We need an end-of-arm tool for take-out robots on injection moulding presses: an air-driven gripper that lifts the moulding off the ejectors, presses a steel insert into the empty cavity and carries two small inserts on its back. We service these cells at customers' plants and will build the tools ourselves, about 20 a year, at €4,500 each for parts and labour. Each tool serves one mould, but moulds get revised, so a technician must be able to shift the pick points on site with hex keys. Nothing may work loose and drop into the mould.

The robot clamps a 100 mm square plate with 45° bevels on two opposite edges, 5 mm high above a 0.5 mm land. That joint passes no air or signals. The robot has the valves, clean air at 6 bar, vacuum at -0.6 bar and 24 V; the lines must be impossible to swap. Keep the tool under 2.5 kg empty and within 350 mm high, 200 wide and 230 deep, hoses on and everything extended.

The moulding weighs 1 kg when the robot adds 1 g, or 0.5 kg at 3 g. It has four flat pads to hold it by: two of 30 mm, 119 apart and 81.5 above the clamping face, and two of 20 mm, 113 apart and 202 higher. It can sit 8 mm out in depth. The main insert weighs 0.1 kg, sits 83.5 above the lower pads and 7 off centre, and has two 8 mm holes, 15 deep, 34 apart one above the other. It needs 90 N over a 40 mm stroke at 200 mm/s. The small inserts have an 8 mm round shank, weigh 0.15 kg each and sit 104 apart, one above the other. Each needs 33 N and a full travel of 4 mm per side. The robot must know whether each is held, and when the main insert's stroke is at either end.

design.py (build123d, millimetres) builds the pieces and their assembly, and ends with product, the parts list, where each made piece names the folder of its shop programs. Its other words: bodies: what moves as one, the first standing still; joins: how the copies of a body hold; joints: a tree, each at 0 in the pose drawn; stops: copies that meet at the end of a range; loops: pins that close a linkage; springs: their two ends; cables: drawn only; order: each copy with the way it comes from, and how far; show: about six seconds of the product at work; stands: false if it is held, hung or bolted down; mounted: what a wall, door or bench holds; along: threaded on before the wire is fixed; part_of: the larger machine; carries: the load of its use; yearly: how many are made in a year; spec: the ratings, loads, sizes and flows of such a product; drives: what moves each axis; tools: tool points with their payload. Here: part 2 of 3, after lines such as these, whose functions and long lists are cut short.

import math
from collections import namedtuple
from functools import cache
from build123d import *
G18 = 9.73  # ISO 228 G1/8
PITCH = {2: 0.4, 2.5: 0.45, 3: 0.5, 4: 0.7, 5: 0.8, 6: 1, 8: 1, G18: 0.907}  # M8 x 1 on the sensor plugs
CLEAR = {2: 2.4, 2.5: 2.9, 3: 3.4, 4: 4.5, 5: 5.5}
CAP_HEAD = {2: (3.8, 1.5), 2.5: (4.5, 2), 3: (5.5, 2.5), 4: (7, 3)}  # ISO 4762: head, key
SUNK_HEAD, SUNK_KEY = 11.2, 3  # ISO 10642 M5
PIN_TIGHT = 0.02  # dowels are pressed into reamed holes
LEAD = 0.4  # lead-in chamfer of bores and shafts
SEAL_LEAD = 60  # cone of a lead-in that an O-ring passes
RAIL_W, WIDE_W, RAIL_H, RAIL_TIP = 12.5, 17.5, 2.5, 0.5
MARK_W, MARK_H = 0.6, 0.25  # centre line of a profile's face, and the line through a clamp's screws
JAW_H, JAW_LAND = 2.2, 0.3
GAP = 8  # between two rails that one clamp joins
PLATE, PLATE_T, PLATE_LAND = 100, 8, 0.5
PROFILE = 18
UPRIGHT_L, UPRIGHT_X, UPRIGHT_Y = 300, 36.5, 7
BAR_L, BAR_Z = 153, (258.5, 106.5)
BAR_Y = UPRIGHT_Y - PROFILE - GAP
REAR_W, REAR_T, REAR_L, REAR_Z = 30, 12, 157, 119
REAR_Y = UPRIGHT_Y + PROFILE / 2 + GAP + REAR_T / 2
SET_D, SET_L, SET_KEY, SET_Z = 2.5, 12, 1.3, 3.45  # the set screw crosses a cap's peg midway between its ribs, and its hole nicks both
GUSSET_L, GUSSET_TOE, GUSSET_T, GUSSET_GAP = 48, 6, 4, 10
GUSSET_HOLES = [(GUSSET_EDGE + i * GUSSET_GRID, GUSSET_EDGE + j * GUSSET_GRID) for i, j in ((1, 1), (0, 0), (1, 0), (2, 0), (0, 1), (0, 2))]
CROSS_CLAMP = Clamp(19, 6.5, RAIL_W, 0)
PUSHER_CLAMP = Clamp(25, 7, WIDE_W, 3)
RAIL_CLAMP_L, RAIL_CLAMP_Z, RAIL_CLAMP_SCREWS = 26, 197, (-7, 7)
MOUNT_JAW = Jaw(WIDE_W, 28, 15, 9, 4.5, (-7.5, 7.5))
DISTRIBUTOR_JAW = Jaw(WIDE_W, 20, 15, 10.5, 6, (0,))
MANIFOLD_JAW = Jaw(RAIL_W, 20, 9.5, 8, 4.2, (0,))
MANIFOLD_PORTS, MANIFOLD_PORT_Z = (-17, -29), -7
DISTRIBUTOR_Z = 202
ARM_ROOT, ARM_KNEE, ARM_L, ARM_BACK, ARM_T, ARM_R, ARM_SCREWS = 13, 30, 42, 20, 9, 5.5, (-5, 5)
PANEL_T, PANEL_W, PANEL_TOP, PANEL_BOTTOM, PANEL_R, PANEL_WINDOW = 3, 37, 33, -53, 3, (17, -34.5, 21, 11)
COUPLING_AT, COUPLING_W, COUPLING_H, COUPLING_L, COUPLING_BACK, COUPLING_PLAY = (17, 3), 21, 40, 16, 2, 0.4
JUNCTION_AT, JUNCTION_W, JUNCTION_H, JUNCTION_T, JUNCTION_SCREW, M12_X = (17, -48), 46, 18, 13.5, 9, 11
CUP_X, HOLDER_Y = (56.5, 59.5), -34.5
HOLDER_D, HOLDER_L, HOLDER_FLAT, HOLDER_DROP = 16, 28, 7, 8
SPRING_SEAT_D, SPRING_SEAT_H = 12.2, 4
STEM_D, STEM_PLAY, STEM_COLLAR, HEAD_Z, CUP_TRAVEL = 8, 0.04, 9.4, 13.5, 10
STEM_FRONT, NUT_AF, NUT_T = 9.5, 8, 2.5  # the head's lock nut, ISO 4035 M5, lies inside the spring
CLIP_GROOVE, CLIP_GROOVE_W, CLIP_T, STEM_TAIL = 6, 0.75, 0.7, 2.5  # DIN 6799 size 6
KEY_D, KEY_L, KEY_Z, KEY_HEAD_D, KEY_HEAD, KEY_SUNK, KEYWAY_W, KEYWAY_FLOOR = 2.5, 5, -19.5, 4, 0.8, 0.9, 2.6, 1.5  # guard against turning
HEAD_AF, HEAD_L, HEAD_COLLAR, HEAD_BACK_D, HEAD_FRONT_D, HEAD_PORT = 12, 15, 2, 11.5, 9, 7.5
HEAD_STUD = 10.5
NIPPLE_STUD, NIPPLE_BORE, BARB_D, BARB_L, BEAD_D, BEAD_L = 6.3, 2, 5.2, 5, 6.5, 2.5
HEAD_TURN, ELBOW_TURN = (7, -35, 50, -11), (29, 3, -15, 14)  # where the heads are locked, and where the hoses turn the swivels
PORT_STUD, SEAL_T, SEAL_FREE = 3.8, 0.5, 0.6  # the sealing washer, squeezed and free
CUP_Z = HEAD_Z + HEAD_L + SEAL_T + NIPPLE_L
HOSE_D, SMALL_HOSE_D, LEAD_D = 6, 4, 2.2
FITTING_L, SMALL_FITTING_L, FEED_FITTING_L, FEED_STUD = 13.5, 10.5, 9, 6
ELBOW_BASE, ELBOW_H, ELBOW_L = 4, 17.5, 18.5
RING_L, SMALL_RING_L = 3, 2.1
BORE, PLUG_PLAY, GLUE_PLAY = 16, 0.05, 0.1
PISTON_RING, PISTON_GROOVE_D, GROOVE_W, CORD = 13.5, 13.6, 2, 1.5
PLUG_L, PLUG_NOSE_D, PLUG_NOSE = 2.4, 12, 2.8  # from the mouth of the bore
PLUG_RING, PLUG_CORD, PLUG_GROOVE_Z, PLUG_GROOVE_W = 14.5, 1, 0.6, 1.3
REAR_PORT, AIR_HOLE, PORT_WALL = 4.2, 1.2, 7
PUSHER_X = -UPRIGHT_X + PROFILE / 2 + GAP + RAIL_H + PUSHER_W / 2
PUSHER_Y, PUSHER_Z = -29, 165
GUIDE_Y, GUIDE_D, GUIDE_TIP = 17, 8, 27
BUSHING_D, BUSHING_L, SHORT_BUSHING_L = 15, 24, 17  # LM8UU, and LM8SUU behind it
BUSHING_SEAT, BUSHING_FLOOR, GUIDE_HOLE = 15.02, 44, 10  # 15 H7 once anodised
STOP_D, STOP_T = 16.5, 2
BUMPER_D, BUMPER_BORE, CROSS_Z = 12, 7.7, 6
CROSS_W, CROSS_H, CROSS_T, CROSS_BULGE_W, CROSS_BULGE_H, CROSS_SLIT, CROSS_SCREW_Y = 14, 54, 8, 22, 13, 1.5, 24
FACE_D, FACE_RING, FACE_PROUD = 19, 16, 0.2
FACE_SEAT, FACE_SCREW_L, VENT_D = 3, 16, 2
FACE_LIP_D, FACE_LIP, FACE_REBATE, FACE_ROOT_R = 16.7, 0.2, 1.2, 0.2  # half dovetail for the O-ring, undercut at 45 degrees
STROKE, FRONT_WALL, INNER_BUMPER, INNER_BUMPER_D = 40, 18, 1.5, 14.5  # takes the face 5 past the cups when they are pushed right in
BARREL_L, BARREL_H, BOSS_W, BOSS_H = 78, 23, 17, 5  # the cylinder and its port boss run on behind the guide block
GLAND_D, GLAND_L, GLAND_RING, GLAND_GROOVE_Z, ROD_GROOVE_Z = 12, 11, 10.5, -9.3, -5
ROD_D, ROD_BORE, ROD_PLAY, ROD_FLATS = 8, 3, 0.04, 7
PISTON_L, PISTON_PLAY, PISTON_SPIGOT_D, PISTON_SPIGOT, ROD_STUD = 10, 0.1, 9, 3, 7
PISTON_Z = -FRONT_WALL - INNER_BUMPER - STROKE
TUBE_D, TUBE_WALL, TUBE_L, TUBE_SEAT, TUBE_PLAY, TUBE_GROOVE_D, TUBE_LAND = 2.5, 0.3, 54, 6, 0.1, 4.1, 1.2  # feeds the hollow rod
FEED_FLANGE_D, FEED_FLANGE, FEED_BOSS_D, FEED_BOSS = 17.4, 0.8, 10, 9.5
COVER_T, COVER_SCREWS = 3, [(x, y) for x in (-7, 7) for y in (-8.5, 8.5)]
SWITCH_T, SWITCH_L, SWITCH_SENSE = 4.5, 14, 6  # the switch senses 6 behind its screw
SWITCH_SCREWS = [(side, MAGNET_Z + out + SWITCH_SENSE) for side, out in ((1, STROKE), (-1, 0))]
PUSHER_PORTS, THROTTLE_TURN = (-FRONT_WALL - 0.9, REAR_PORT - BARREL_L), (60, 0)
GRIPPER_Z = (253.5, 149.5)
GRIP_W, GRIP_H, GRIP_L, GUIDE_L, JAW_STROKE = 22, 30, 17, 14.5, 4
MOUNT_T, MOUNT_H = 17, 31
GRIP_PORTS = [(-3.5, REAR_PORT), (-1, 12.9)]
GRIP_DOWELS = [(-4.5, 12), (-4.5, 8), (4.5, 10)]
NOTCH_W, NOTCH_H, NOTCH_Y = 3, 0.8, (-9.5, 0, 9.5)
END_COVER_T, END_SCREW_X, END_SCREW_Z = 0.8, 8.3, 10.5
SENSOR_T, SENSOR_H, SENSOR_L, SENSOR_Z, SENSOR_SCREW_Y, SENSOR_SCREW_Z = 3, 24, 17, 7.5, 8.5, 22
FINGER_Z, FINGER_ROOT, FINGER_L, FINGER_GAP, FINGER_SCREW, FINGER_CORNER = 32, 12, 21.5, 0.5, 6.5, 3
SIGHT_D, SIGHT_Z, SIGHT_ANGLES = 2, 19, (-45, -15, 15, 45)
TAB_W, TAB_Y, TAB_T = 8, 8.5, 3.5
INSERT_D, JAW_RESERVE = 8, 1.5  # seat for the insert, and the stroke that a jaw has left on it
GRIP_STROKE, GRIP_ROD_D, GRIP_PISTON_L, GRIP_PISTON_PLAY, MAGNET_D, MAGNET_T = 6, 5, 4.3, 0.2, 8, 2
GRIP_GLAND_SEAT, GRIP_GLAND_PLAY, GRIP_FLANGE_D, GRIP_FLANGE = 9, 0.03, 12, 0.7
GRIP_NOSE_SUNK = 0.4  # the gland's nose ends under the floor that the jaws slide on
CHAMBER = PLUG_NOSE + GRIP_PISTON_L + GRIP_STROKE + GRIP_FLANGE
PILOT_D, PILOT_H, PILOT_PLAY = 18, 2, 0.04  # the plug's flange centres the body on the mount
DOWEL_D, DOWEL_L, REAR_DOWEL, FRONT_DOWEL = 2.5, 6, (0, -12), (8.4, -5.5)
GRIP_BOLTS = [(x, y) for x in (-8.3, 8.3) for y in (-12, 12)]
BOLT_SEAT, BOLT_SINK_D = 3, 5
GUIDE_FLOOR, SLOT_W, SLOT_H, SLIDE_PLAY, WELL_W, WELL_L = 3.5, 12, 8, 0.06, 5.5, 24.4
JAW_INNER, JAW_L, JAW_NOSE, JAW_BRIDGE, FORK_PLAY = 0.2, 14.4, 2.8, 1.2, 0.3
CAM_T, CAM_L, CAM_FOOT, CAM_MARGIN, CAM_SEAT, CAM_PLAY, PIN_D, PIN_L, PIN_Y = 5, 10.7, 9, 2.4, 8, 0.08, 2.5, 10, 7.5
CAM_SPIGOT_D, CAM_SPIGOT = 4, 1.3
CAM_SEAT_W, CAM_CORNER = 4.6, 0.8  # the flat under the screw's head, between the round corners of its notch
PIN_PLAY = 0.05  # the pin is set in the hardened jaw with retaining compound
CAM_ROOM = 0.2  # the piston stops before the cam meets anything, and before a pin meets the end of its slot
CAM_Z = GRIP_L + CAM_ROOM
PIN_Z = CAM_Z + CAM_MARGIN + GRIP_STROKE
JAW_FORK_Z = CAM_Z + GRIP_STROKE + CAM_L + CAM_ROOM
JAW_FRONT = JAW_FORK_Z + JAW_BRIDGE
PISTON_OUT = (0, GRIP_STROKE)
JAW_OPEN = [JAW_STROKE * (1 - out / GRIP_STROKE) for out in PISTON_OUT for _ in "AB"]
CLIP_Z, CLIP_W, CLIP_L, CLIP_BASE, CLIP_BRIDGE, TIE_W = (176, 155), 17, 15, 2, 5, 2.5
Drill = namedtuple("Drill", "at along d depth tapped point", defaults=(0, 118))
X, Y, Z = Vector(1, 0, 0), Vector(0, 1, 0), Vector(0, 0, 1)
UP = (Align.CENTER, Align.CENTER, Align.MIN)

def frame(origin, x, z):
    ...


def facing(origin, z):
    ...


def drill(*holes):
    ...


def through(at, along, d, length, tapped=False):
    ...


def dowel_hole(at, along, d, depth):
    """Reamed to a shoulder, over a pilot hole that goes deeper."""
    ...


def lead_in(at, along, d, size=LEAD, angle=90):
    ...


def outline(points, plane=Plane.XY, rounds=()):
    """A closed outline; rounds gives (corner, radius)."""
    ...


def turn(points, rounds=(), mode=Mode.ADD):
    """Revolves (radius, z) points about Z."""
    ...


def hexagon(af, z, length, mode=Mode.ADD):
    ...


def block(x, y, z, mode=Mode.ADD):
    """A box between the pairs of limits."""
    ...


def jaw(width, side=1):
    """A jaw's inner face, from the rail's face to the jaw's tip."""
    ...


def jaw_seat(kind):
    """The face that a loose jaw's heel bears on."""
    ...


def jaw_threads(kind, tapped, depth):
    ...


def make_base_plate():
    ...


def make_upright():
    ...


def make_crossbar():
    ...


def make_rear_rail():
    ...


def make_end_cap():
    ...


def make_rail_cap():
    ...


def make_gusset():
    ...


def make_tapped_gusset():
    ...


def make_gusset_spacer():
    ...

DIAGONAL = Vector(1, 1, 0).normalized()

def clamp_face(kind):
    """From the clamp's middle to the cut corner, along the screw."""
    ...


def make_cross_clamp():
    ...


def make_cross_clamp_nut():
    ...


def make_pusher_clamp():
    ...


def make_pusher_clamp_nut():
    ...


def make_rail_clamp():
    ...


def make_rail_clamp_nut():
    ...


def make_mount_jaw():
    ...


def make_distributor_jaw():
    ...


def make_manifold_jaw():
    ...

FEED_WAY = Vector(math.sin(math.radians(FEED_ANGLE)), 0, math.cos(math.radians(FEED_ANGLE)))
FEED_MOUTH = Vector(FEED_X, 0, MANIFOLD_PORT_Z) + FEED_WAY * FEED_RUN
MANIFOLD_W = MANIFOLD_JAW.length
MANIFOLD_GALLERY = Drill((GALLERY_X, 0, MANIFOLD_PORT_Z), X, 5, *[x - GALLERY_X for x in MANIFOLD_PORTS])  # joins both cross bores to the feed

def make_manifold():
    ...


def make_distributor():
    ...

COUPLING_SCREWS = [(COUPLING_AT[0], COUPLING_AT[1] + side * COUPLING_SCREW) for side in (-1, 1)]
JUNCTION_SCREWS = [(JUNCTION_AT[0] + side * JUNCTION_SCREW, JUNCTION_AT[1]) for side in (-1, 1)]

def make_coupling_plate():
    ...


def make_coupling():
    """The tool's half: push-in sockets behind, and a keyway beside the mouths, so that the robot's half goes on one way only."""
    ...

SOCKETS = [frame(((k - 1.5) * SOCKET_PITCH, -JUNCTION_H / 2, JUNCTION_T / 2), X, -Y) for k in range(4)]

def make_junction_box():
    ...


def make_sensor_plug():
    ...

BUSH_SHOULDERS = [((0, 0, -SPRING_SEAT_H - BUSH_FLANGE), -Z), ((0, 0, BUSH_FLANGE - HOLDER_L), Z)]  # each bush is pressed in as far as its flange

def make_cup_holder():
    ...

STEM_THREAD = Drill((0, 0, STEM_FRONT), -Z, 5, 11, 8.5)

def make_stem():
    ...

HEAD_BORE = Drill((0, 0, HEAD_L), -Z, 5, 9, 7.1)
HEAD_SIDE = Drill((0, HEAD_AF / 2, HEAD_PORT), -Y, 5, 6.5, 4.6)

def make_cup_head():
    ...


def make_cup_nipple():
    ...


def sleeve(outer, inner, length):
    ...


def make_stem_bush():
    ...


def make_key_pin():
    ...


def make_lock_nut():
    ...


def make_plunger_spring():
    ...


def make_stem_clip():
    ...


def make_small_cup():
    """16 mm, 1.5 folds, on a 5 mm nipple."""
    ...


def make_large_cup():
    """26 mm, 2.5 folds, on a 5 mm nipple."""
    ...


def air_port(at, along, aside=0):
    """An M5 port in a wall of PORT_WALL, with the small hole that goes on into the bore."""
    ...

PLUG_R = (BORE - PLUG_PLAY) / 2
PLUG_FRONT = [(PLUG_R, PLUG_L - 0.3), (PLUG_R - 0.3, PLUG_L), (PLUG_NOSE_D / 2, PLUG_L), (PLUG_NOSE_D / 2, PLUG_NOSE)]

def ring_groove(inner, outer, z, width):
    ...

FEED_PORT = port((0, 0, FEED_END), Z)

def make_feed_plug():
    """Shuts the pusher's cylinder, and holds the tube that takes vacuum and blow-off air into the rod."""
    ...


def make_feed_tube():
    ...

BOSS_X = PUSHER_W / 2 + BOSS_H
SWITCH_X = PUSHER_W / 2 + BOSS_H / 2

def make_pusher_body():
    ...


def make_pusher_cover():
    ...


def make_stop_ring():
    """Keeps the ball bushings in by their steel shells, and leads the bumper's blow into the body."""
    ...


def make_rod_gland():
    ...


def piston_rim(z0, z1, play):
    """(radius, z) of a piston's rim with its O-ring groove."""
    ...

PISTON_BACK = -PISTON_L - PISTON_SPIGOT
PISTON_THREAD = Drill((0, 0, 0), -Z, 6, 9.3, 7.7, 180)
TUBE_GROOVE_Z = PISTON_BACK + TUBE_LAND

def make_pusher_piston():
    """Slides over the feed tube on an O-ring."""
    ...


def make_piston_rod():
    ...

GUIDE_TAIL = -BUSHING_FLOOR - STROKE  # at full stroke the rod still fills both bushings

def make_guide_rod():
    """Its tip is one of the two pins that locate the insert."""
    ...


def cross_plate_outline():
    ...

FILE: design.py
FACE_SEAT_D = FACE_D + 0.2
CROSS_HOLE = through((0, 0, 0), Z, CLEAR[5], CROSS_T)
CROSS_PINCH_THREADS = [through((CROSS_W / 2, y, CROSS_T / 2), -X, 3, CROSS_W, True) for y in (-CROSS_SCREW_Y, CROSS_SCREW_Y)]
CROSS_PINCH_CLEAR = [through(hole.at, -X, CLEAR[3], CROSS_W / 2) for hole in CROSS_PINCH_THREADS]


def make_cross_plate():
    with BuildPart() as part:
        extrude(cross_plate_outline(), CROSS_T)
        drill(through((0, 0, CROSS_T), -Z, FACE_SEAT_D, FACE_SEAT), CROSS_HOLE)
        for side in (-1, 1):
            drill(through((0, side * GUIDE_Y, 0), Z, GUIDE_D, CROSS_T))
            lead_in((0, side * GUIDE_Y, 0), Z, GUIDE_D, 0.3)
            block((-CROSS_SLIT / 2, CROSS_SLIT / 2), (side * GUIDE_Y, side * CROSS_H), (0, CROSS_T), Mode.SUBTRACT)
        drill(*CROSS_PINCH_THREADS, *CROSS_PINCH_CLEAR)
    return part.part


FACE_T = FACE_SEAT + FACE_PROUD
FACE_Z = CROSS_Z + CROSS_T - FACE_SEAT
FACE_FLOOR = FACE_T - FACE_REBATE
FACE_RIM = [(FACE_D / 2, FACE_FLOOR), (FACE_LIP_D / 2 - FACE_REBATE + FACE_LIP, FACE_FLOOR), (FACE_LIP_D / 2, FACE_T - FACE_LIP), (FACE_LIP_D / 2, FACE_T)]


def make_round_face():
    """Vacuum through the middle screw holds the insert on the O-ring, which is caught between an undercut lip and the seat's wall; a puff of air lets it go."""
    bore, sink = CLEAR[5] / 2, SUNK_HEAD / 2
    with BuildPart() as part:
        turn([(bore, 0), (FACE_D / 2 - LEAD, 0), (FACE_D / 2, LEAD), *FACE_RIM, (sink, FACE_T), (bore, FACE_T - sink + bore)], [(4, FACE_ROOT_R)])
    return part.part


def make_ball_bushing(length):
    with BuildPart() as part:
        r, bore = BUSHING_D / 2, GUIDE_D / 2
        turn([(bore, 0), (r - 0.3, 0), (r, 0.3), (r, length - 0.3), (r - 0.3, length), (bore, length)])
    return part.part


def make_throttle():
    with BuildPart() as part:
        turn([(1, -PORT_STUD), (2.5, -PORT_STUD), (2.5, 0), (4.5, 0), (4.5, 8.5), (0, 8.5), (0, 6), (1, 6)])
        hexagon(7, 8.5, 2.5)
        with Locations(facing((3, 0, 4.5), X)):
            Cylinder(4, 11, align=UP)
        drill(through((14, 0, 4.5), -X, SMALL_HOSE_D, 9), through((14, 0, 4.5), -X, 2, 14))
    return part.part


def make_pusher_switch():
    with BuildPart() as part:
        block((-2.4, 2.4), (3 - SWITCH_L, 3), (0, SWITCH_T))
        drill(through((0, 0, 0), Z, CLEAR[2.5], SWITCH_T))
    return part.part


# ---------------------------------------------------------------- grippers

GRIP_BOLT_HOLES = [through((x, y, 0), Z, CLEAR[2.5], GRIP_L) for x, y in GRIP_BOLTS]
GRIP_DOWEL_HOLES = [Drill((x, -GRIP_H / 2, z), Y, 2, 1.5) for x, z in GRIP_DOWELS]
GRIP_PORT_HOLES = [hole for (x, z), aside in zip(GRIP_PORTS, (PLUG_L + AIR_HOLE / 2 - REAR_PORT, 0)) for hole in air_port((x, GRIP_H / 2, z), -Y, aside)]
REAR_DOWEL_HOLE = dowel_hole((*REAR_DOWEL, 0), Z, DOWEL_D - PIN_TIGHT, DOWEL_L / 2)
FRONT_DOWEL_HOLE = dowel_hole((*FRONT_DOWEL, GRIP_L), -Z, DOWEL_D - PIN_TIGHT, DOWEL_L / 2)


def make_gripper_body():
    with BuildPart() as part:
        Box(GRIP_W, GRIP_H, GRIP_L, align=UP)
        chamfer(part.edges().filter_by(Axis.Z), LEAD)
        drill(through((0, 0, 0), Z, BORE, CHAMBER), through((0, 0, 0), Z, GRIP_GLAND_SEAT, GRIP_L))
        lead_in((0, 0, 0), Z, BORE, 0.3, SEAL_LEAD)
        drill(*GRIP_BOLT_HOLES, *GRIP_PORT_HOLES, *GRIP_DOWEL_HOLES, *REAR_DOWEL_HOLE, *FRONT_DOWEL_HOLE)
    return part.part


PILOT_R = (PILOT_D - PILOT_PLAY) / 2
PLUG_BACK = [(PILOT_R - 0.3, -PILOT_H), (PILOT_R, 0.3 - PILOT_H)]
PLUG_OUTSIDE = [(PILOT_R, -0.1), (PLUG_R, -0.1), *PLUG_FRONT]  # the flange stays clear of the body, which seats on the mount


def make_cylinder_plug():
    with BuildPart() as part:
        turn([(0, -PILOT_H), *PLUG_BACK, *PLUG_OUTSIDE, (0, PLUG_NOSE)])
        ring_groove(PLUG_RING, BORE, PLUG_GROOVE_Z, PLUG_GROOVE_W)
    return part.part


GRIP_GLAND_R, GRIP_GLAND_L = (GRIP_GLAND_SEAT - GRIP_GLAND_PLAY) / 2, GRIP_L + GUIDE_FLOOR - GRIP_NOSE_SUNK - CHAMBER
GRIP_GLAND = [(GRIP_GLAND_R - LEAD, GRIP_GLAND_L), (GRIP_GLAND_R, GRIP_GLAND_L - LEAD), (GRIP_GLAND_R, 0), (GRIP_FLANGE_D / 2, 0)]
GRIP_SEAL_D, GRIP_SEAL_Z = GRIP_ROD_D + 2.4, (GRIP_GLAND_L - GRIP_FLANGE - GROOVE_W) / 2


def make_gripper_gland():
    """The rod's bearing, sealed into the body with retaining compound; its nose centres the head, and its flange stops the piston."""
    bore = GRIP_ROD_D / 2
    with BuildPart() as part:
        turn([(bore, GRIP_GLAND_L), *GRIP_GLAND, (GRIP_FLANGE_D / 2, -GRIP_FLANGE), (bore + 0.3, -GRIP_FLANGE), (bore, 0.3 - GRIP_FLANGE)])
        ring_groove(GRIP_ROD_D - 1, GRIP_SEAL_D, GRIP_SEAL_Z, GROOVE_W)
    return part.part


NECK_W = TAB_W + 0.4
GUIDE_PILOT = GRIP_GLAND_SEAT + 0.03  # 9 H7 once anodised
GUIDE_DOWEL_HOLE = Drill((*FRONT_DOWEL, 0), Z, DOWEL_D + 0.05, DOWEL_L / 2 + 0.5, 0, 140)
GUIDE_BOLT_HOLES = [Drill((x, y, 0), Z, 2.5, 7, 5.8) for x, y in GRIP_BOLTS]
GUIDE_END_HOLES = [Drill((x, side * GRIP_H / 2, END_SCREW_Z), -Y * side, 2, 5, 4) for x in (-END_SCREW_X, END_SCREW_X) for side in (-1, 1)]
GUIDE_SIDE_HOLES = [through((side * GRIP_W / 2, y, SENSOR_SCREW_Z - GRIP_L), -X * side, 2, (GRIP_W - SLOT_W) / 2, True)
                    for y in (-SENSOR_SCREW_Y, SENSOR_SCREW_Y) for side in (-1, 1)]


def cam_well():
    with BuildSketch() as sketch:
        RectangleRounded(WELL_W, WELL_L, 1.6)
    return sketch.sketch


def make_gripper_head():
    """The T-slot, hard anodised and greased, guides the jaws; the cam sinks into a well in its floor."""
    with BuildPart() as part:
        Box(GRIP_W, GRIP_H, GUIDE_L, align=UP)
        chamfer(part.edges().filter_by(Axis.Z), LEAD)
        block((-SLOT_W / 2, SLOT_W / 2), (-GRIP_H, GRIP_H), (GUIDE_FLOOR, GUIDE_FLOOR + SLOT_H), Mode.SUBTRACT)
        block((-NECK_W / 2, NECK_W / 2), (-GRIP_H, GRIP_H), (GUIDE_FLOOR, GUIDE_L), Mode.SUBTRACT)
        for y in NOTCH_Y:
            block((-GRIP_W, GRIP_W), (y - NOTCH_W / 2, y + NOTCH_W / 2), (GUIDE_L - NOTCH_H, GUIDE_L), Mode.SUBTRACT)
        extrude(cam_well(), GUIDE_FLOOR, mode=Mode.SUBTRACT)
        drill(through((0, 0, 0), Z, GUIDE_PILOT, GUIDE_FLOOR), GUIDE_DOWEL_HOLE, *GUIDE_BOLT_HOLES, *GUIDE_END_HOLES, *GUIDE_SIDE_HOLES)
        lead_in((0, 0, 0), Z, GUIDE_PILOT, 0.3)
    return part.part


GRIP_SHOULDER = CAM_Z + GUIDE_FLOOR - PLUG_NOSE
GRIP_ROD_END = GRIP_SHOULDER + CAM_SPIGOT
GRIP_ROD_THREAD = Drill((0, 0, GRIP_ROD_END), -Z, 2.5, 9, 7.6)
GRIP_ROD_R, SPIGOT_R = (GRIP_ROD_D - ROD_PLAY) / 2, (CAM_SPIGOT_D - PILOT_PLAY) / 2
GRIP_RIM = piston_rim(0, GRIP_PISTON_L, GRIP_PISTON_PLAY)  # floats on its O-ring, clear of the bore
GRIP_ROD = [(GRIP_ROD_R, GRIP_PISTON_L), (GRIP_ROD_R, GRIP_SHOULDER - 0.4), (GRIP_ROD_R - 0.15, GRIP_SHOULDER),
            (SPIGOT_R, GRIP_SHOULDER), (SPIGOT_R, GRIP_ROD_END - 0.3), (SPIGOT_R - 0.3, GRIP_ROD_END)]
MAGNET_SEAT = through((0, 0, 0), Z, MAGNET_D + GLUE_PLAY, MAGNET_T + 0.1)
SPANNER_HOLES = [Drill((x, 0, 0), Z, 1.5, 1.2) for x in (-5.3, 5.3)]  # a pin spanner holds the piston against the cam's screw


def make_gripper_piston():
    with BuildPart() as part:
        turn([(0, 0), *GRIP_RIM, *GRIP_ROD, (0, GRIP_ROD_END)])
        drill(MAGNET_SEAT, GRIP_ROD_THREAD, *SPANNER_HOLES)
    return part.part


CAM_RATIO = GRIP_STROKE / JAW_STROKE
CAM_SLOTS = [[(side * (PIN_Y + run / CAM_RATIO), CAM_MARGIN + run) for run in (-CAM_ROOM, GRIP_STROKE + CAM_ROOM)] for side in (-1, 1)]
CAM_SLOT_W = PIN_D + CAM_PLAY
CAM_HOLE = through((0, 0, GUIDE_FLOOR), Z, CLEAR[2.5], CAM_SEAT - GUIDE_FLOOR)
CAM_SOCKET = through(CAM_HOLE.at, Z, CAM_SPIGOT_D, CAM_SPIGOT + 0.2)


def cam_outline():
    """Notched behind for the gland's nose, and in front for the screw's head."""
    w, gland, screw = PIN_Y + JAW_STROKE + CAM_MARGIN, GRIP_GLAND_SEAT / 2 + 0.3, CAM_SEAT_W / 2 + CAM_CORNER
    side = [(gland, GUIDE_FLOOR), (gland, 0), (CAM_FOOT, 0), (w, (w - CAM_FOOT) * CAM_RATIO), (w, CAM_L), (screw, CAM_L), (screw, CAM_SEAT)]
    return outline(side + [(-y, z) for y, z in reversed(side)], Plane.YZ, [(k, CAM_CORNER) for k in (0, 4, 6, 7, 9, 13)])


def cam_slots():
    with BuildSketch(Plane.YZ) as sketch:
        for a, b in CAM_SLOTS:
            SlotCenterPoint((Vector(a) + Vector(b)) / 2, b, CAM_SLOT_W)
    return sketch.sketch


def make_wedge_cam():
    """Two slanting slots: 6 of the piston's push shut each jaw by 4."""
    with BuildPart() as part:
        extrude(cam_outline(), CAM_T / 2, both=True)
        extrude(cam_slots(), CAM_T, both=True, mode=Mode.SUBTRACT)
        drill(CAM_HOLE, CAM_SOCKET)
    return part.part


JAW_FOOT_W, JAW_FOOT_Y = SLOT_W - SLIDE_PLAY, (JAW_INNER, JAW_INNER + JAW_L)
JAW_FOOT_Z = (GRIP_L + GUIDE_FLOOR + SLIDE_PLAY / 2, GRIP_L + GUIDE_FLOOR + SLOT_H - SLIDE_PLAY / 2)
JAW_SCREW_Z = FINGER_Z + FINGER_SCREW
JAW_FORK, JAW_NECK = CAM_T + FORK_PLAY, GRIP_L + GUIDE_L + 0.2
JAW_SCREW_HOLE = through((0, TAB_Y + TAB_T, JAW_SCREW_Z), -Y, CLEAR[4], TAB_T)


def jaw_pin_hole(stock=0):
    return through((JAW_FOOT_W / 2 + stock, PIN_Y, PIN_Z), -X, PIN_D + PIN_PLAY, JAW_FOOT_W + 2 * stock)


def base_jaw(stock=0):
    """In the shut position: a fork over the cam, with a tongue for the finger. Stock is left on the foot for grinding."""
    top, w = TAB_Y + TAB_T, JAW_FOOT_W / 2 + stock
    with BuildPart() as part:
        side = [(JAW_INNER, JAW_FOOT_Z[0]), (top, JAW_FOOT_Z[0]), (top, JAW_SCREW_Z), (TAB_Y, JAW_SCREW_Z), (TAB_Y, JAW_FRONT),
                (JAW_NOSE, JAW_FRONT), (JAW_NOSE, JAW_NECK), (JAW_INNER, JAW_NECK)]
        extrude(outline(side, Plane.YZ), TAB_W / 2, both=True)
        block((-w, w), JAW_FOOT_Y, (JAW_FOOT_Z[0] - stock, JAW_FOOT_Z[1] + stock))
        with Locations(facing((0, TAB_Y, JAW_SCREW_Z), Y)):
            Cylinder(TAB_W / 2, TAB_T, align=UP)
        block((-JAW_FORK / 2, JAW_FORK / 2), (0, GRIP_H), (GRIP_L, JAW_FORK_Z), Mode.SUBTRACT)
        drill(JAW_SCREW_HOLE, jaw_pin_hole(stock))
    return part.part


def make_base_jaw():
    return base_jaw()


FINGER_R = GRIP_W / 2
FINGER_KEY_W = TAB_W + 0.1
FINGER_THREAD = through((0, TAB_Y, FINGER_SCREW), -Y, 4, TAB_Y - FINGER_GAP, True)

SIGHT_HOLES = [through(out * FINGER_R + Z * SIGHT_Z, -out, SIGHT_D, FINGER_R - INSERT_D / 2 + JAW_RESERVE + 0.5) for out in (Y.rotate(Axis.Z, a) for a in SIGHT_ANGLES)]


def finger_keyway():
    with BuildSketch(Plane.XZ.offset(-TAB_Y)) as sketch:
        SlotCenterPoint((0, 0), (0, FINGER_SCREW), FINGER_KEY_W)
    return sketch.sketch


def make_finger():
    with BuildPart() as part:
        Cylinder(FINGER_R, FINGER_L, align=UP)
        side = [(FINGER_R, 0), (FINGER_R, FINGER_R - FINGER_CORNER), (FINGER_R - FINGER_CORNER, FINGER_R)]
        extrude(outline(side + [(-x, y) for x, y in reversed(side)]), FINGER_ROOT)
        split(bisect_by=Plane((0, FINGER_GAP, 0), z_dir=Y), keep=Keep.TOP)
        block((-FINGER_KEY_W / 2, FINGER_KEY_W / 2), (0, FINGER_R), (0, JAW_FRONT - FINGER_Z), Mode.SUBTRACT)
        extrude(finger_keyway(), FINGER_R, dir=Y, mode=Mode.SUBTRACT)
        drill(FINGER_THREAD, *SIGHT_HOLES, through((0, -JAW_RESERVE, FINGER_L), -Z, INSERT_D, FINGER_L - FINGER_ROOT))
    return part.part


END_COVER_HOLES = [(x, END_SCREW_Z) for x in (-END_SCREW_X, END_SCREW_X)]


def make_end_cover():
    """Two notches let the legs of an open jaw through."""
    inner, outer = JAW_FORK / 2 - 0.25, SLOT_W / 2 + 0.2
    with BuildPart() as part:
        with BuildSketch():
            RectangleRounded(GRIP_W, GUIDE_L - 0.5, 1, align=(Align.CENTER, Align.MIN))
            with Locations(*[(side * (inner + outer) / 2, GUIDE_FLOOR - 0.3) for side in (-1, 1)]):
                Rectangle(outer - inner, GUIDE_L, align=(Align.CENTER, Align.MIN), mode=Mode.SUBTRACT)
            with Locations(*END_COVER_HOLES):
                Circle(CLEAR[2] / 2, mode=Mode.SUBTRACT)
        extrude(amount=END_COVER_T)
    return part.part


MOUNT_FIXED = 13
MOUNT_PLATE_X = GRIP_W / 2 + 0.6
MOUNT_LEDGE = MOUNT_JAW.depth + 0.1
MOUNT_SINKS = [through((x, y, -JAW_H), Z, BOLT_SINK_D, MOUNT_T - BOLT_SEAT + JAW_H) for x, y in GRIP_BOLTS]
MOUNT_BOLT_HOLES = [through((x, y, MOUNT_T - BOLT_SEAT), Z, CLEAR[2.5], BOLT_SEAT) for x, y in GRIP_BOLTS]
MOUNT_THREADS = jaw_threads(MOUNT_JAW, 8.8, 10)
MOUNT_DOWEL_HOLES = [dowel_hole((0, side * REAR_DOWEL[1], MOUNT_T), -Z, DOWEL_D + 0.03, DOWEL_L / 2 + 0.5) for side in (-1, 1)]  # for a gripper either way up


def make_gripper_mount():
    """Hooks on the rear rail, and is the cylinder's rear cover."""
    seat = jaw_seat(MOUNT_JAW)
    with BuildPart() as part:
        section = [(seat, 0), *jaw(WIDE_W, -1), (-MOUNT_FIXED, -JAW_H), (-MOUNT_FIXED, MOUNT_T), (MOUNT_PLATE_X, MOUNT_T), (MOUNT_PLATE_X, MOUNT_LEDGE), (seat, MOUNT_LEDGE)]
        extrude(outline(section, Plane.XZ), MOUNT_H / 2, both=True)
        drill(*MOUNT_SINKS, *MOUNT_BOLT_HOLES, *MOUNT_THREADS, *MOUNT_DOWEL_HOLES[0], *MOUNT_DOWEL_HOLES[1])
        drill(through((0, 0, MOUNT_T), -Z, PILOT_D, PILOT_H))
        lead_in((0, 0, MOUNT_T), -Z, PILOT_D, 0.3)
    return part.part


def make_gripper_switch():
    with BuildPart() as part:
        with BuildSketch():
            RectangleRounded(SENSOR_L, SENSOR_H, 2.5, align=(Align.MIN, Align.CENTER))
        extrude(amount=SENSOR_T)
        chamfer(part.faces().sort_by(Axis.Z)[-1].edges(), 0.6)
        for y in (-SENSOR_SCREW_Y, SENSOR_SCREW_Y):
            drill(through((SENSOR_SCREW_Z - SENSOR_Z, y, 0), Z, CLEAR[2], SENSOR_T), through((SENSOR_SCREW_Z - SENSOR_Z, y, 1), Z, 4.2, SENSOR_T))
    return part.part


# ---------------------------------------------------------------- bought parts

@cache
def make_cap_screw(d, length):
    head, key = CAP_HEAD[d]
    tip = 0.12 * d
    with BuildPart() as part:
        turn([(0, -length), (d / 2 - tip, -length), (d / 2, tip - length), (d / 2, 0), (head / 2, 0), (head / 2, 0.9 * d), (0.45 * head, d), (0, d)])
        hexagon(key, 0.45 * d, d, Mode.SUBTRACT)
    return part.part


def make_face_screw():
    bore, r = VENT_D / 2, 2.5
    with BuildPart() as part:
        turn([(bore, -FACE_SCREW_L), (r - 0.5, -FACE_SCREW_L), (r, 0.5 - FACE_SCREW_L), (r, r - SUNK_HEAD / 2), (SUNK_HEAD / 2, 0), (bore, 0)])
        hexagon(SUNK_KEY, -2.2, 3, Mode.SUBTRACT)
    return part.part


def make_set_screw():
    r = SET_D / 2
    with BuildPart() as part:
        turn([(0, -SET_L), (r - 0.3, -SET_L), (r, 0.3 - SET_L), (r, -0.3), (r - 0.3, 0), (0, 0)])
        hexagon(SET_KEY, -1.5, 2, Mode.SUBTRACT)
    return part.part


def make_gallery_plug():
    with BuildPart() as part:
        turn([(0, -PORT_STUD), (2.5, -PORT_STUD), (2.5, 0), (4, 0), (4, 1.6), (3.6, 2), (0, 2)])
        hexagon(2.5, -0.5, 3, Mode.SUBTRACT)
    return part.part


@cache
def make_o_ring(bore, cord):
    with BuildPart() as part:
        Torus((bore + cord) / 2, cord / 2)
    return part.part


def make_pin(d, length):
    with BuildPart() as part:
        Cylinder(d / 2, length, align=UP)
        chamfer(part.edges().filter_by(GeomType.CIRCLE), 0.2)
    return part.part


def straight_fitting(thread, stud_l, d, length, hose, air):
    with BuildPart() as part:
        turn([(air / 2, -stud_l), (thread / 2, -stud_l), (thread / 2, 0), (d / 2 - 0.6, 0), (d / 2, 1), (d / 2, length - 2), (d / 2 - 0.4, length - 1.7), (d / 2, length - 1.4),
              (d / 2, length), (hose / 2 + 0.8, length), (hose / 2 + 0.8, length - 3), (hose / 2, length - 3), (hose / 2, 2), (air / 2, 2)])
        hexagon(air, -stud_l, stud_l + 2, Mode.SUBTRACT)
    return part.part


def make_fitting():
    return straight_fitting(5, PORT_STUD, 11, FITTING_L, HOSE_D, 2.5)


def make_small_fitting():
    return straight_fitting(5, PORT_STUD, 7.5, SMALL_FITTING_L, SMALL_HOSE_D, 2.5)


def make_feed_fitting():
    return straight_fitting(G18, FEED_STUD, 12.5, FEED_FITTING_L, HOSE_D, 4)


def release_ring(hose, d, length):
    r = hose / 2
    with BuildPart() as part:
        turn([(r, -3), (r + 0.8, -3), (r + 0.8, 0.6), (d / 2, 0.6), (d / 2, length), (r + 0.4, length), (r, length - 0.4)], [(4, 0.7)])
    return part.part


def make_ring():
    return release_ring(HOSE_D, 11.6, RING_L)


def make_small_ring():
    return release_ring(SMALL_HOSE_D, 8.6, SMALL_RING_L)


def make_elbow_base():
    with BuildPart() as part:
        turn([(1.25, -PORT_STUD), (2.5, -PORT_STUD), (2.5, 0), (5.6, 0), (7, 0.8), (7, ELBOW_BASE - 0.6), (5.9, ELBOW_BASE), (4, ELBOW_BASE), (4, ELBOW_BASE + 6), (1.25, ELBOW_BASE + 6)])
        hexagon(12, -PORT_STUD, ELBOW_H, Mode.INTERSECT)
    return part.part


def make_elbow():
    neck, corner = 5.3, (0, 0, ELBOW_H)
    with BuildPart() as part:
        turn([(0, ELBOW_BASE), (6.1, ELBOW_BASE), (6.1, ELBOW_H - 6.5), (neck, ELBOW_H - 5.6), (neck, ELBOW_H), (0, ELBOW_H)])
        with Locations(corner):
            Sphere(neck + 0.15, rotation=(0, 0, 135))
        leg = [(0, ELBOW_H), (ELBOW_L, ELBOW_H), (ELBOW_L, ELBOW_H + 6.2), (7.5, ELBOW_H + 6.2), (6.3, ELBOW_H + neck - 0.1), (0, ELBOW_H + neck - 0.1)]
        revolve(outline(leg, Plane.XZ), Axis(corner, X))
        drill(through((0, 0, ELBOW_BASE), Z, 8, 6), through((0, 0, ELBOW_BASE), Z, 3, ELBOW_H - ELBOW_BASE + 2))
        drill(*[through((ELBOW_L, 0, ELBOW_H), -X, d, depth) for d, depth in ((HOSE_D + 1.6, 3), (HOSE_D, 12), (3.4, ELBOW_L))])
    return part.part


def make_hose_clip():
    half = CLIP_W / 2
    with BuildPart() as part:
        section = [*jaw(RAIL_W), (half, -JAW_H), (half, CLIP_BASE - 0.8), (half - 0.8, CLIP_BASE), (0.8 - half, CLIP_BASE), (-half, CLIP_BASE - 0.8), (-half, -JAW_H), *jaw(RAIL_W, -1)[::-1]]
        extrude(outline(section, Plane.XZ), CLIP_L / 2, both=True)
        block((-2, 2), (-4, 4), (CLIP_BASE, CLIP_BRIDGE))
        block((-2, 2), (-TIE_W / 2 - 0.2, TIE_W / 2 + 0.2), (CLIP_BASE, CLIP_BASE + 1), Mode.SUBTRACT)
    return part.part


TIE_LOOP, TIE_T, TIE_TURN = 9.6, 1, (0, 90)
TIE_MIDDLE = CLIP_BASE + TIE_T + TIE_LOOP / 2


def cable_tie(width, height, corner):
    with BuildPart() as part:
        with BuildSketch(Plane.XZ):
            RectangleRounded(width + 2 * TIE_T, height + 2 * TIE_T, corner + TIE_T)
            RectangleRounded(width, height, corner, mode=Mode.SUBTRACT)
        extrude(amount=TIE_W / 2, both=True)
        block((-2.3, 2.3), (-2.4, 2.4), (height / 2 + 0.3, height / 2 + 3.8))
        block((-0.6, 0.6), (-1.4, 1.4), (height / 2 + 2, height / 2 + 3.8), Mode.SUBTRACT)
    return part.part


def make_cable_tie():
    return cable_tie(TIE_LOOP, TIE_LOOP, 2.7)


def make_bundle_tie():
    return cable_tie(SMALL_HOSE_D, 2 * SMALL_HOSE_D, 1.9)


# ---------------------------------------------------------------- places

SIDES = (-1, 1)
ON_SEAL, UNDER_SEAL = Pos(0, 0, SEAL_T), Pos(0, 0, -(SEAL_T + SEAL_FREE) / 2)
FRONT_FACE = UPRIGHT_Y - PROFILE / 2
UPRIGHTS = [Pos(s * UPRIGHT_X, UPRIGHT_Y, PLATE_T) for s in SIDES]
BARS = [frame((-BAR_L / 2, BAR_Y, z), Y, X) for z in BAR_Z]
REAR = Pos(-UPRIGHT_X, REAR_Y, REAR_Z)
CAPS = [p * Pos(0, 0, UPRIGHT_L) for p in UPRIGHTS] + [p * end for p in BARS for end in (Rot(180, 0, 0), Pos(0, 0, BAR_L))]
RAIL_CAPS = [REAR * Rot(180, 0, 0), REAR * Pos(0, 0, REAR_L)]
SET_SCREWS = [p * facing((MARK_H - width / 2, 0, -SET_Z), -X) for width, places in ((PROFILE, CAPS), (REAR_W, RAIL_CAPS)) for p in places]


def gusset_place(upright, side):
    return frame((upright * UPRIGHT_X + side * (GUSSET_GAP / 2 + GUSSET_T), FRONT_FACE, PLATE_T), -Y if side > 0 else Z, -X * side)


GUSSETS = [gusset_place(s, s) for s in SIDES]
TAPPED_GUSSETS = [gusset_place(s, -s) for s in SIDES]
FRAME_CLAMPS = [frame((s * UPRIGHT_X, FRONT_FACE - GAP / 2, z), X, Y) for z in BAR_Z for s in SIDES]
CUP_ROWS = list(zip(CUP_X, BAR_Z, (1, -1)))  # the upper units stand on their bar, the lower ones hang
CUP_CLAMPS = [frame((s * x, BAR_Y, z + up * (PROFILE + GAP) / 2), -X * up, Z * up) for x, z, up in CUP_ROWS for s in SIDES]
CROSS_CLAMPS = FRAME_CLAMPS + CUP_CLAMPS
UNITS = [frame((s * x, HOLDER_Y, z + up * (PROFILE / 2 + GAP + HOLDER_DROP)), X * up, -Y) for x, z, up in CUP_ROWS for s in SIDES]
HEADS = [p * Pos(0, 0, HEAD_Z) * Rot(0, 0, a) for p, a in zip(UNITS, HEAD_TURN)]
ELBOWS = [p * frame(HEAD_SIDE.at, -Z, Y) * ON_SEAL * Rot(0, 0, a) for p, a in zip(HEADS, ELBOW_TURN)]
ELBOW_RINGS = [p * facing((ELBOW_L, 0, ELBOW_H), X) for p in ELBOWS]
MANIFOLD = frame((0, BAR_Y + PROFILE / 2, BAR_Z[0]), Z, Y)

FITTINGS = [MANIFOLD * facing((x, s * MANIFOLD_W / 2, MANIFOLD_PORT_Z), Y * s) * ON_SEAL for x in MANIFOLD_PORTS for s in SIDES]
FEED = MANIFOLD * facing(FEED_MOUTH, FEED_WAY) * ON_SEAL
GALLERY = MANIFOLD * facing(MANIFOLD_GALLERY.at, -X) * ON_SEAL
PUSHER = frame((PUSHER_X, PUSHER_Y, PUSHER_Z), X, -Y)
PUSHER_CLAMP_AT = frame((-UPRIGHT_X + (PROFILE + GAP) / 2, UPRIGHT_Y - PUSHER_CLAMP.shift, PUSHER_Z), -Z, X)
COVER = PUSHER * Pos(0, 0, -BARREL_L - COVER_T)
FEED_PLUG = PUSHER * Pos(0, 0, FEED_FLANGE - BARREL_L)
GUIDES = [PUSHER * Pos(0, s * GUIDE_Y, 0) for s in SIDES]
FACE = PUSHER * Pos(0, 0, FACE_Z + FACE_T)
SWITCHES = [PUSHER * frame((SWITCH_X, side * BOSS_W / 2, z), -X * side, Y * side) for side, z in SWITCH_SCREWS]
THROTTLES = [PUSHER * frame((BOSS_X + SEAL_T, 0, z), -Y, X) * Rot(0, 0, a) for z, a in zip(PUSHER_PORTS, THROTTLE_TURN)]
RAIL_CLAMP = frame((-UPRIGHT_X, UPRIGHT_Y + (PROFILE + GAP) / 2, RAIL_CLAMP_Z), -X, Y)


def on_rear_rail(z):
    return frame((-UPRIGHT_X, REAR_Y + REAR_T / 2, z), -X, Y)


DISTRIBUTOR = on_rear_rail(DISTRIBUTOR_Z)
PANEL = DISTRIBUTOR * frame((-ARM_L, 0, ARM_BACK), Z, -X)
COUPLING, JUNCTION = PANEL * Pos(*COUPLING_AT, PANEL_T), PANEL * Pos(*JUNCTION_AT, PANEL_T)
SENSOR_PLUGS = [JUNCTION * socket for socket in SOCKETS]
MOUNTS = [on_rear_rail(z) for z in GRIPPER_Z]
GRIPPERS = [p * Pos(0, 0, MOUNT_T) * Rot(0, 0, a) for p, a in zip(MOUNTS, (0, 180))]
PISTONS = [p * Pos(0, 0, PLUG_NOSE + out) for p, out in zip(GRIPPERS, PISTON_OUT)]
CAMS = [p * Pos(0, 0, CAM_Z - PLUG_NOSE) for p in PISTONS]
JAWS = [GRIPPERS[k // 2] * Rot(0, 0, 180 * (k % 2)) * Pos(0, now, 0) for k, now in enumerate(JAW_OPEN)]
END_COVERS = [p * Rot(0, 0, a) * frame((0, GRIP_H / 2, GRIP_L), -X, Y) for p in GRIPPERS for a in (0, 180)]
SENSORS = [p * frame((-GRIP_W / 2, 0, SENSOR_Z), Z, -X) for p in GRIPPERS]
SMALL_FITTINGS = [p * ON_SEAL for p in (*[p * facing((x, GRIP_H / 2, z), Y) for p in GRIPPERS for x, z in GRIP_PORTS], FEED_PLUG * facing(FEED_PORT.at, -Z))]
SMALL_RINGS = [p * Pos(0, 0, SMALL_FITTING_L) for p in SMALL_FITTINGS]
NIPPLES = [p * Pos(0, 0, HEAD_L) * ON_SEAL for p in HEADS]
SEALED = [*SMALL_FITTINGS, *FITTINGS, *ELBOWS, *NIPPLES, *THROTTLES, GALLERY]
PLUGS = [*GRIPPERS, FEED_PLUG]
CLIPS = [frame((s * (UPRIGHT_X + PROFILE / 2), UPRIGHT_Y, z), Y * s, X * s) for s, z in zip(SIDES, CLIP_Z)]
BUNDLE = Pos(-21, 51, 93) * Rot(0, 0, -115) * Rot(0, 180, 0)


def jaw_screws(place, kind):
    return [place * facing((kind.outer, y, kind.screw_z), X) for y in kind.screw_y]


def clamp_screw(place, kind):
    return place * facing(DIAGONAL * clamp_face(kind), DIAGONAL)


def copies(piece, places):
    return [place * piece for place in places]


if __name__ == "__main__":
    assembly = Compound(children=[
        Location() * make_base_plate(),  # Base plate-1
        *copies(make_upright(), UPRIGHTS),  # Upright
        *copies(make_crossbar(), BARS),  # Crossbar
        REAR * make_rear_rail(),  # Rear rail-1
        *copies(make_end_cap(), CAPS),  # End cap
        *copies(make_rail_cap(), RAIL_CAPS),  # Rail cap
        *copies(make_set_screw(), SET_SCREWS),  # Set screw
        *copies(make_gusset(), GUSSETS),  # Gusset
        *copies(make_tapped_gusset(), TAPPED_GUSSETS),  # Tapped gusset
        *copies(make_gusset_spacer(), [p * Pos(*GUSSET_HOLES[0], GUSSET_T) for p in GUSSETS]),  # Gusset spacer
        *copies(make_cap_screw(4, 18), [p * facing((u, v, 0), -Z) for p in GUSSETS for u, v in GUSSET_HOLES]),  # Gusset screw
        *copies(make_cross_clamp(), CROSS_CLAMPS),  # Cross clamp
        *copies(make_cross_clamp_nut(), [p * Rot(0, 0, 180) for p in CROSS_CLAMPS]),  # Cross clamp nut
        *copies(make_cap_screw(4, 14), [clamp_screw(p, CROSS_CLAMP) for p in CROSS_CLAMPS]),  # Cross clamp screw
        PUSHER_CLAMP_AT * make_pusher_clamp(),  # Pusher clamp-1
        PUSHER_CLAMP_AT * Rot(0, 0, 180) * make_pusher_clamp_nut(),  # Pusher clamp nut-1
        clamp_screw(PUSHER_CLAMP_AT, PUSHER_CLAMP) * make_cap_screw(4, 20),  # Pusher clamp screw-1
        RAIL_CLAMP * make_rail_clamp(),  # Rail clamp-1
        RAIL_CLAMP * Rot(0, 180, 0) * make_rail_clamp_nut(),  # Rail clamp nut-1
        *copies(make_cap_screw(4, 25), [RAIL_CLAMP * facing((REAR_W / 2, y, 0), X) for y in RAIL_CLAMP_SCREWS]),  # Rail clamp screw
        MANIFOLD * make_manifold(),  # Manifold-1
        MANIFOLD * make_manifold_jaw(),  # Manifold jaw-1
        jaw_screws(MANIFOLD, MANIFOLD_JAW)[0] * make_cap_screw(4, 12),  # Manifold screw-1
        GALLERY * make_gallery_plug(),  # Gallery plug-1
        *copies(make_fitting(), FITTINGS),  # Fitting
        *copies(make_ring(), [p * Pos(0, 0, FITTING_L) for p in FITTINGS]),  # Fitting ring
        FEED * make_feed_fitting(),  # Feed fitting-1
        FEED * Pos(0, 0, FEED_FITTING_L) * make_ring(),  # Feed ring-1
        FEED * UNDER_SEAL * sleeve(12.5, G18, SEAL_FREE),  # Feed seal-1
        *copies(sleeve(7.5, 5, SEAL_FREE), [p * UNDER_SEAL for p in SEALED]),  # Port seal
        DISTRIBUTOR * make_distributor(),  # Distributor-1
        DISTRIBUTOR * make_distributor_jaw(),  # Distributor jaw-1
        PANEL * make_coupling_plate(),  # Coupling plate-1
        *copies(make_cap_screw(4, 10), [PANEL * Pos(0, y, PANEL_T) for y in ARM_SCREWS]),  # Plate screw
        COUPLING * make_coupling(),  # Coupling-1
        JUNCTION * make_junction_box(),  # Junction box-1
        *copies(make_cap_screw(3, 8), [PANEL * facing((x, y, 0), -Z) for x, y in JUNCTION_SCREWS + COUPLING_SCREWS]),  # Junction screw
        *copies(make_sensor_plug(), SENSOR_PLUGS),  # Sensor plug
        *copies(make_small_fitting(), SMALL_FITTINGS),  # Small fitting
        *copies(make_small_ring(), SMALL_RINGS),  # Small ring
        *copies(make_cup_holder(), UNITS),  # Cup holder
        *copies(make_stem_bush(), [p * facing(at, -along) for p in UNITS for at, along in BUSH_SHOULDERS]),  # Stem bush
        *copies(make_key_pin(), [p * facing((0, KEY_SUNK - HOLDER_DROP, KEY_Z), -Y) for p in UNITS]),  # Key pin
        *copies(make_stem(), UNITS),  # Stem
        *copies(make_stem_clip(), [p * Pos(0, 0, -HOLDER_L - CLIP_T) * Rot(0, 0, -90) for p in UNITS]),  # Stem clip
        *copies(make_plunger_spring(), [p * Pos(0, 0, -SPRING_SEAT_H) for p in UNITS]),  # Plunger spring
        *copies(make_cup_head(), HEADS),  # Cup head
        *copies(make_lock_nut(), [p * Pos(0, 0, STEM_FRONT) for p in UNITS]),  # Lock nut
        *copies(make_cup_nipple(), NIPPLES),  # Cup nipple
        *copies(make_small_cup(), [p * Pos(0, 0, CUP_Z) for p in UNITS[:2]]),  # Small cup
        *copies(make_large_cup(), [p * Pos(0, 0, CUP_Z) for p in UNITS[2:]]),  # Large cup
        *copies(make_elbow_base(), ELBOWS),  # Elbow base
        *copies(make_elbow(), ELBOWS),  # Elbow
        *copies(make_ring(), ELBOW_RINGS),  # Elbow ring
        PUSHER * make_pusher_body(),  # Pusher body-1
        *copies(make_ball_bushing(BUSHING_L), [p * Pos(0, 0, SHORT_BUSHING_L - BUSHING_FLOOR) for p in GUIDES]),  # Ball bushing
        *copies(make_ball_bushing(SHORT_BUSHING_L), [p * Pos(0, 0, -BUSHING_FLOOR) for p in GUIDES]),  # Short bushing
        *copies(make_stop_ring(), GUIDES),  # Stop ring
        PUSHER * make_rod_gland(),  # Rod gland-1
        PUSHER * Pos(0, 0, GLAND_GROOVE_Z + PLUG_GROOVE_W / 2) * make_o_ring(GLAND_RING, PLUG_CORD),  # Gland seal-1
        PUSHER * Pos(0, 0, ROD_GROOVE_Z + GROOVE_W / 2) * make_o_ring(ROD_D, CORD),  # Pusher rod seal-1
        PUSHER * Pos(0, 0, PISTON_Z) * make_pusher_piston(),  # Pusher piston-1
        PUSHER * Pos(0, 0, PISTON_Z) * make_piston_rod(),  # Piston rod-1
        PUSHER * Pos(0, 0, PISTON_Z) * sleeve(INNER_BUMPER_D, BUMPER_BORE, INNER_BUMPER),  # Inner bumper-1
        PUSHER * Pos(0, 0, PISTON_Z + PISTON_BACK) * sleeve(15, PISTON_SPIGOT_D, PISTON_SPIGOT),  # Pusher magnet-1
        PUSHER * Pos(0, 0, PISTON_Z + TUBE_GROOVE_Z + PLUG_GROOVE_W / 2) * make_o_ring(TUBE_D, PLUG_CORD),  # Tube seal-1
        FEED_PLUG * make_feed_plug(),  # Feed plug-1
        FEED_PLUG * Pos(0, 0, PLUG_NOSE - TUBE_SEAT) * make_feed_tube(),  # Feed tube-1
        *copies(make_o_ring(PISTON_RING, CORD), [*[p * Pos(0, 0, GRIP_PISTON_L / 2) for p in PISTONS], PUSHER * Pos(0, 0, PISTON_Z - PISTON_L / 2)]),  # Piston seal
        *copies(make_cylinder_plug(), GRIPPERS),  # Cylinder plug
        *copies(make_o_ring(PLUG_RING, PLUG_CORD), [p * Pos(0, 0, PLUG_GROOVE_Z + PLUG_GROOVE_W / 2) for p in PLUGS]),  # Plug seal
        COVER * make_pusher_cover(),  # Pusher cover-1
        *copies(make_cap_screw(3, 10), [COVER * facing((x, y, 0), -Z) for x, y in COVER_SCREWS]),  # Cover screw
        *copies(make_guide_rod(), [p * Pos(0, 0, GUIDE_TAIL) for p in GUIDES]),  # Guide rod
        *copies(sleeve(BUMPER_D, BUMPER_BORE, CROSS_Z - STOP_T), [p * Pos(0, 0, STOP_T) for p in GUIDES]),  # Bumper
        PUSHER * Pos(0, 0, CROSS_Z) * make_cross_plate(),  # Cross plate-1
        *copies(make_cap_screw(3, 16), [PUSHER * facing((CROSS_W / 2, s * CROSS_SCREW_Y, CROSS_Z + CROSS_T / 2), X) for s in SIDES]),  # Pinch screw
        PUSHER * Pos(0, 0, FACE_Z) * make_round_face(),  # Round face-1
        FACE * Pos(0, 0, CORD / 2 - FACE_REBATE) * make_o_ring(FACE_RING, CORD),  # Face seal-1
        FACE * make_face_screw(),  # Face screw-1
        *copies(make_throttle(), THROTTLES),  # Throttle
        *copies(make_pusher_switch(), SWITCHES),  # Pusher switch
        *copies(make_cap_screw(2.5, 8), [p * Pos(0, 0, SWITCH_T) for p in SWITCHES]),  # Switch screw
        *copies(make_gripper_mount(), MOUNTS),  # Gripper mount
        *copies(make_mount_jaw(), MOUNTS),  # Mount jaw
        *copies(make_cap_screw(4, 16), [s for p in MOUNTS for s in jaw_screws(p, MOUNT_JAW)] + jaw_screws(DISTRIBUTOR, DISTRIBUTOR_JAW)),  # Jaw screw
        *copies(make_gripper_body(), GRIPPERS),  # Gripper body
        *copies(make_gripper_head(), [p * Pos(0, 0, GRIP_L) for p in GRIPPERS]),  # Gripper head
        *copies(make_cap_screw(2.5, 25), [p * facing((x, y, -BOLT_SEAT), -Z) for p in GRIPPERS for x, y in GRIP_BOLTS]),  # Gripper bolt
        *copies(make_pin(DOWEL_D, DOWEL_L), [p * Pos(*at, z - DOWEL_L / 2) for p in GRIPPERS for at, z in ((REAR_DOWEL, 0), (FRONT_DOWEL, GRIP_L))]),  # Gripper dowel
        *copies(make_gripper_gland(), [p * Pos(0, 0, CHAMBER) for p in GRIPPERS]),  # Gripper gland
        *copies(make_o_ring(GRIP_ROD_D, CORD), [p * Pos(0, 0, CHAMBER + GRIP_SEAL_Z + GROOVE_W / 2) for p in GRIPPERS]),  # Gripper rod seal
        *copies(make_gripper_piston(), PISTONS),  # Gripper piston
        *copies(make_pin(MAGNET_D, MAGNET_T), [p * Pos(0, 0, 0.1) for p in PISTONS]),  # Gripper magnet
        *copies(make_wedge_cam(), CAMS),  # Wedge cam
        *copies(make_cap_screw(2.5, 10), [p * Pos(0, 0, CAM_SEAT) for p in CAMS]),  # Cam screw
        *copies(make_base_jaw(), JAWS),  # Base jaw
        *copies(make_pin(PIN_D, PIN_L), [p * facing((-PIN_L / 2, PIN_Y, PIN_Z), X) for p in JAWS]),  # Jaw pin
        *copies(make_finger(), [p * Pos(0, 0, FINGER_Z) for p in JAWS]),  # Finger
        *copies(make_cap_screw(4, 10), [p * facing((0, TAB_Y + TAB_T, JAW_SCREW_Z), Y) for p in JAWS]),  # Finger screw
        *copies(make_end_cover(), END_COVERS),  # End cover
        *copies(make_cap_screw(2, 4), [p * Pos(x, y, END_COVER_T) for p in END_COVERS for x, y in END_COVER_HOLES]),  # End cover screw
        *copies(make_gripper_switch(), SENSORS),  # Gripper switch
        *copies(make_cap_screw(2, 5), [p * Pos(SENSOR_SCREW_Z - SENSOR_Z, s * SENSOR_SCREW_Y, 1) for p in SENSORS for s in SIDES]),  # Sensor screw
        *copies(make_hose_clip(), CLIPS),  # Hose clip
        *copies(make_cable_tie(), [p * Pos(0, 0, TIE_MIDDLE) * Rot(0, a, 0) for p, a in zip(CLIPS, TIE_TURN)]),  # Cable tie
        BUNDLE * make_bundle_tie(),  # Bundle tie-1
    ])


# ---------------------------------------------------------------- product

def named(piece, *numbers):
    return [f"{piece}-{k}" for k in numbers]


def spot(place, x=0, y=0, z=0):
    return [round(v, 3) for v in (place * Pos(x, y, z)).position]


def way(place, x=0, y=0, z=1):
    return [round(v, 4) for v in (place * Pos(x, y, z)).position - place.position]


def made(name, material, finish, **more):
    return {name: {"folder": name.lower().replace(" ", "_"), "material": material, "finish": finish, **more}}


def bought(name, what, finish=None, **more):
    return {name: {"bought": what, **({"finish": finish} if finish else {}), **more}}


def thread(male, start, end, d=5):
    return {"male": male, "d": d, "pitch": PITCH[d], "from": [0, 0, start], "to": [0, 0, end]}


def insert(place, length, d):
    """A thread in a bought part, from its mouth inward."""
    return {"male": False, "d": d, "pitch": PITCH[d], "from": spot(place), "to": spot(place, 0, 0, -length)}


def put(names, come=None, travel=30, **more):
    return {"put": [names] if isinstance(names, str) else names, **({"from": list(come), "travel": travel} if come else {}), **more}


def seal(place):
    return f"Port seal-{SEALED.index(place) + 1}"


def screw_in(names, place):
    """A fitting, on its sealing washer."""
    return [put(seal(place), way(place), 5), put(names, way(place), 10)]


def hook(name, aside, away):
    """Onto a rail: towards its face, then sideways under the flank."""
    return {"put": [name], "path": [list(aside), list(away)]}


AL, HARD_AL, PROFILE_AL = "aluminium 6061-T6", "aluminium 7075-T6", "aluminium 6063-T6"
STAINLESS, TOUGH = "stainless steel 303", "alloy steel 42CrMo4"
ELBOW, FITTING = "push-in swivel elbow M5 for 6 mm hose", "push-in fitting M5 for 6 mm hose"
FEED_FITTING, SMALL_FITTING = "push-in fitting G1/8 for 6 mm hose", "push-in fitting M5 for 4 mm hose"
PORT_THREAD = [thread(True, 0, -PORT_STUD)]
RED, BLACK, BLUE = "#d8281c plastic", "#16171c plastic", "#0c2f86 plastic"

PIECES = {
    **made("Base plate", AL, "aluminium"),
    **made("Upright", PROFILE_AL, "anodised aluminium"),
    **made("Crossbar", PROFILE_AL, "anodised aluminium"),
    **made("Rear rail", PROFILE_AL, "anodised aluminium"),
    **{k: v for name in ("Gusset", "Tapped gusset", "Cross clamp", "Cross clamp nut", "Pusher clamp", "Pusher clamp nut") for k, v in made(name, HARD_AL, "aluminium").items()},
    **{k: v for name in ("Gusset spacer", "Rail clamp", "Rail clamp nut",
                         "Manifold", "Manifold jaw", "Distributor", "Distributor jaw", "Coupling plate", "Pusher cover", "Cylinder plug", "Cross plate",
                         "Gripper mount", "Mount jaw", "Finger") for k, v in made(name, AL, "aluminium").items()},
    **made("Cup holder", HARD_AL, "#3d3c37 anodised aluminium"),
    **made("Stem", STAINLESS, "stainless steel", threads=[thread(False, STEM_FRONT, STEM_FRONT - STEM_THREAD.tapped)]),
    **made("Plunger spring", "stainless steel 304", "stainless steel"),
    **made("Cup head", AL, "aluminium", threads=[thread(True, 0, -HEAD_STUD), thread(False, HEAD_L, HEAD_L - HEAD_BORE.tapped)]),
    **made("Cup nipple", AL, "aluminium", threads=[thread(True, 0, -NIPPLE_STUD)]),
    **made("Pusher body", AL, "anodised aluminium"),
    **made("Rod gland", "phosphor bronze", "#9a8f80 bronze"),
    **made("Pusher piston", "brass C360", "brass", threads=[thread(False, 0, -PISTON_THREAD.tapped, 6)]),
    **made("Piston rod", STAINLESS, "stainless steel", threads=[thread(True, 0, -ROD_STUD, 6)]),
    **made("Feed plug", AL, "aluminium"),
    **made("Feed tube", "stainless steel 304", "stainless steel"),
    **made("Stop ring", STAINLESS, "stainless steel"),
    **made("Guide rod", "hardened shaft steel", "chrome"),
    **made("Round face", STAINLESS, "stainless steel"),
    **made("Gripper body", HARD_AL, "#45412f anodised aluminium"),
    **made("Gripper head", HARD_AL, "#141416 anodised aluminium"),
    **made("Gripper gland", "phosphor bronze", "bronze"),
    **made("Gripper piston", STAINLESS, "stainless steel"),
    **made("Wedge cam", TOUGH, "blackened steel"),
    **made("Base jaw", TOUGH, "blackened steel"),
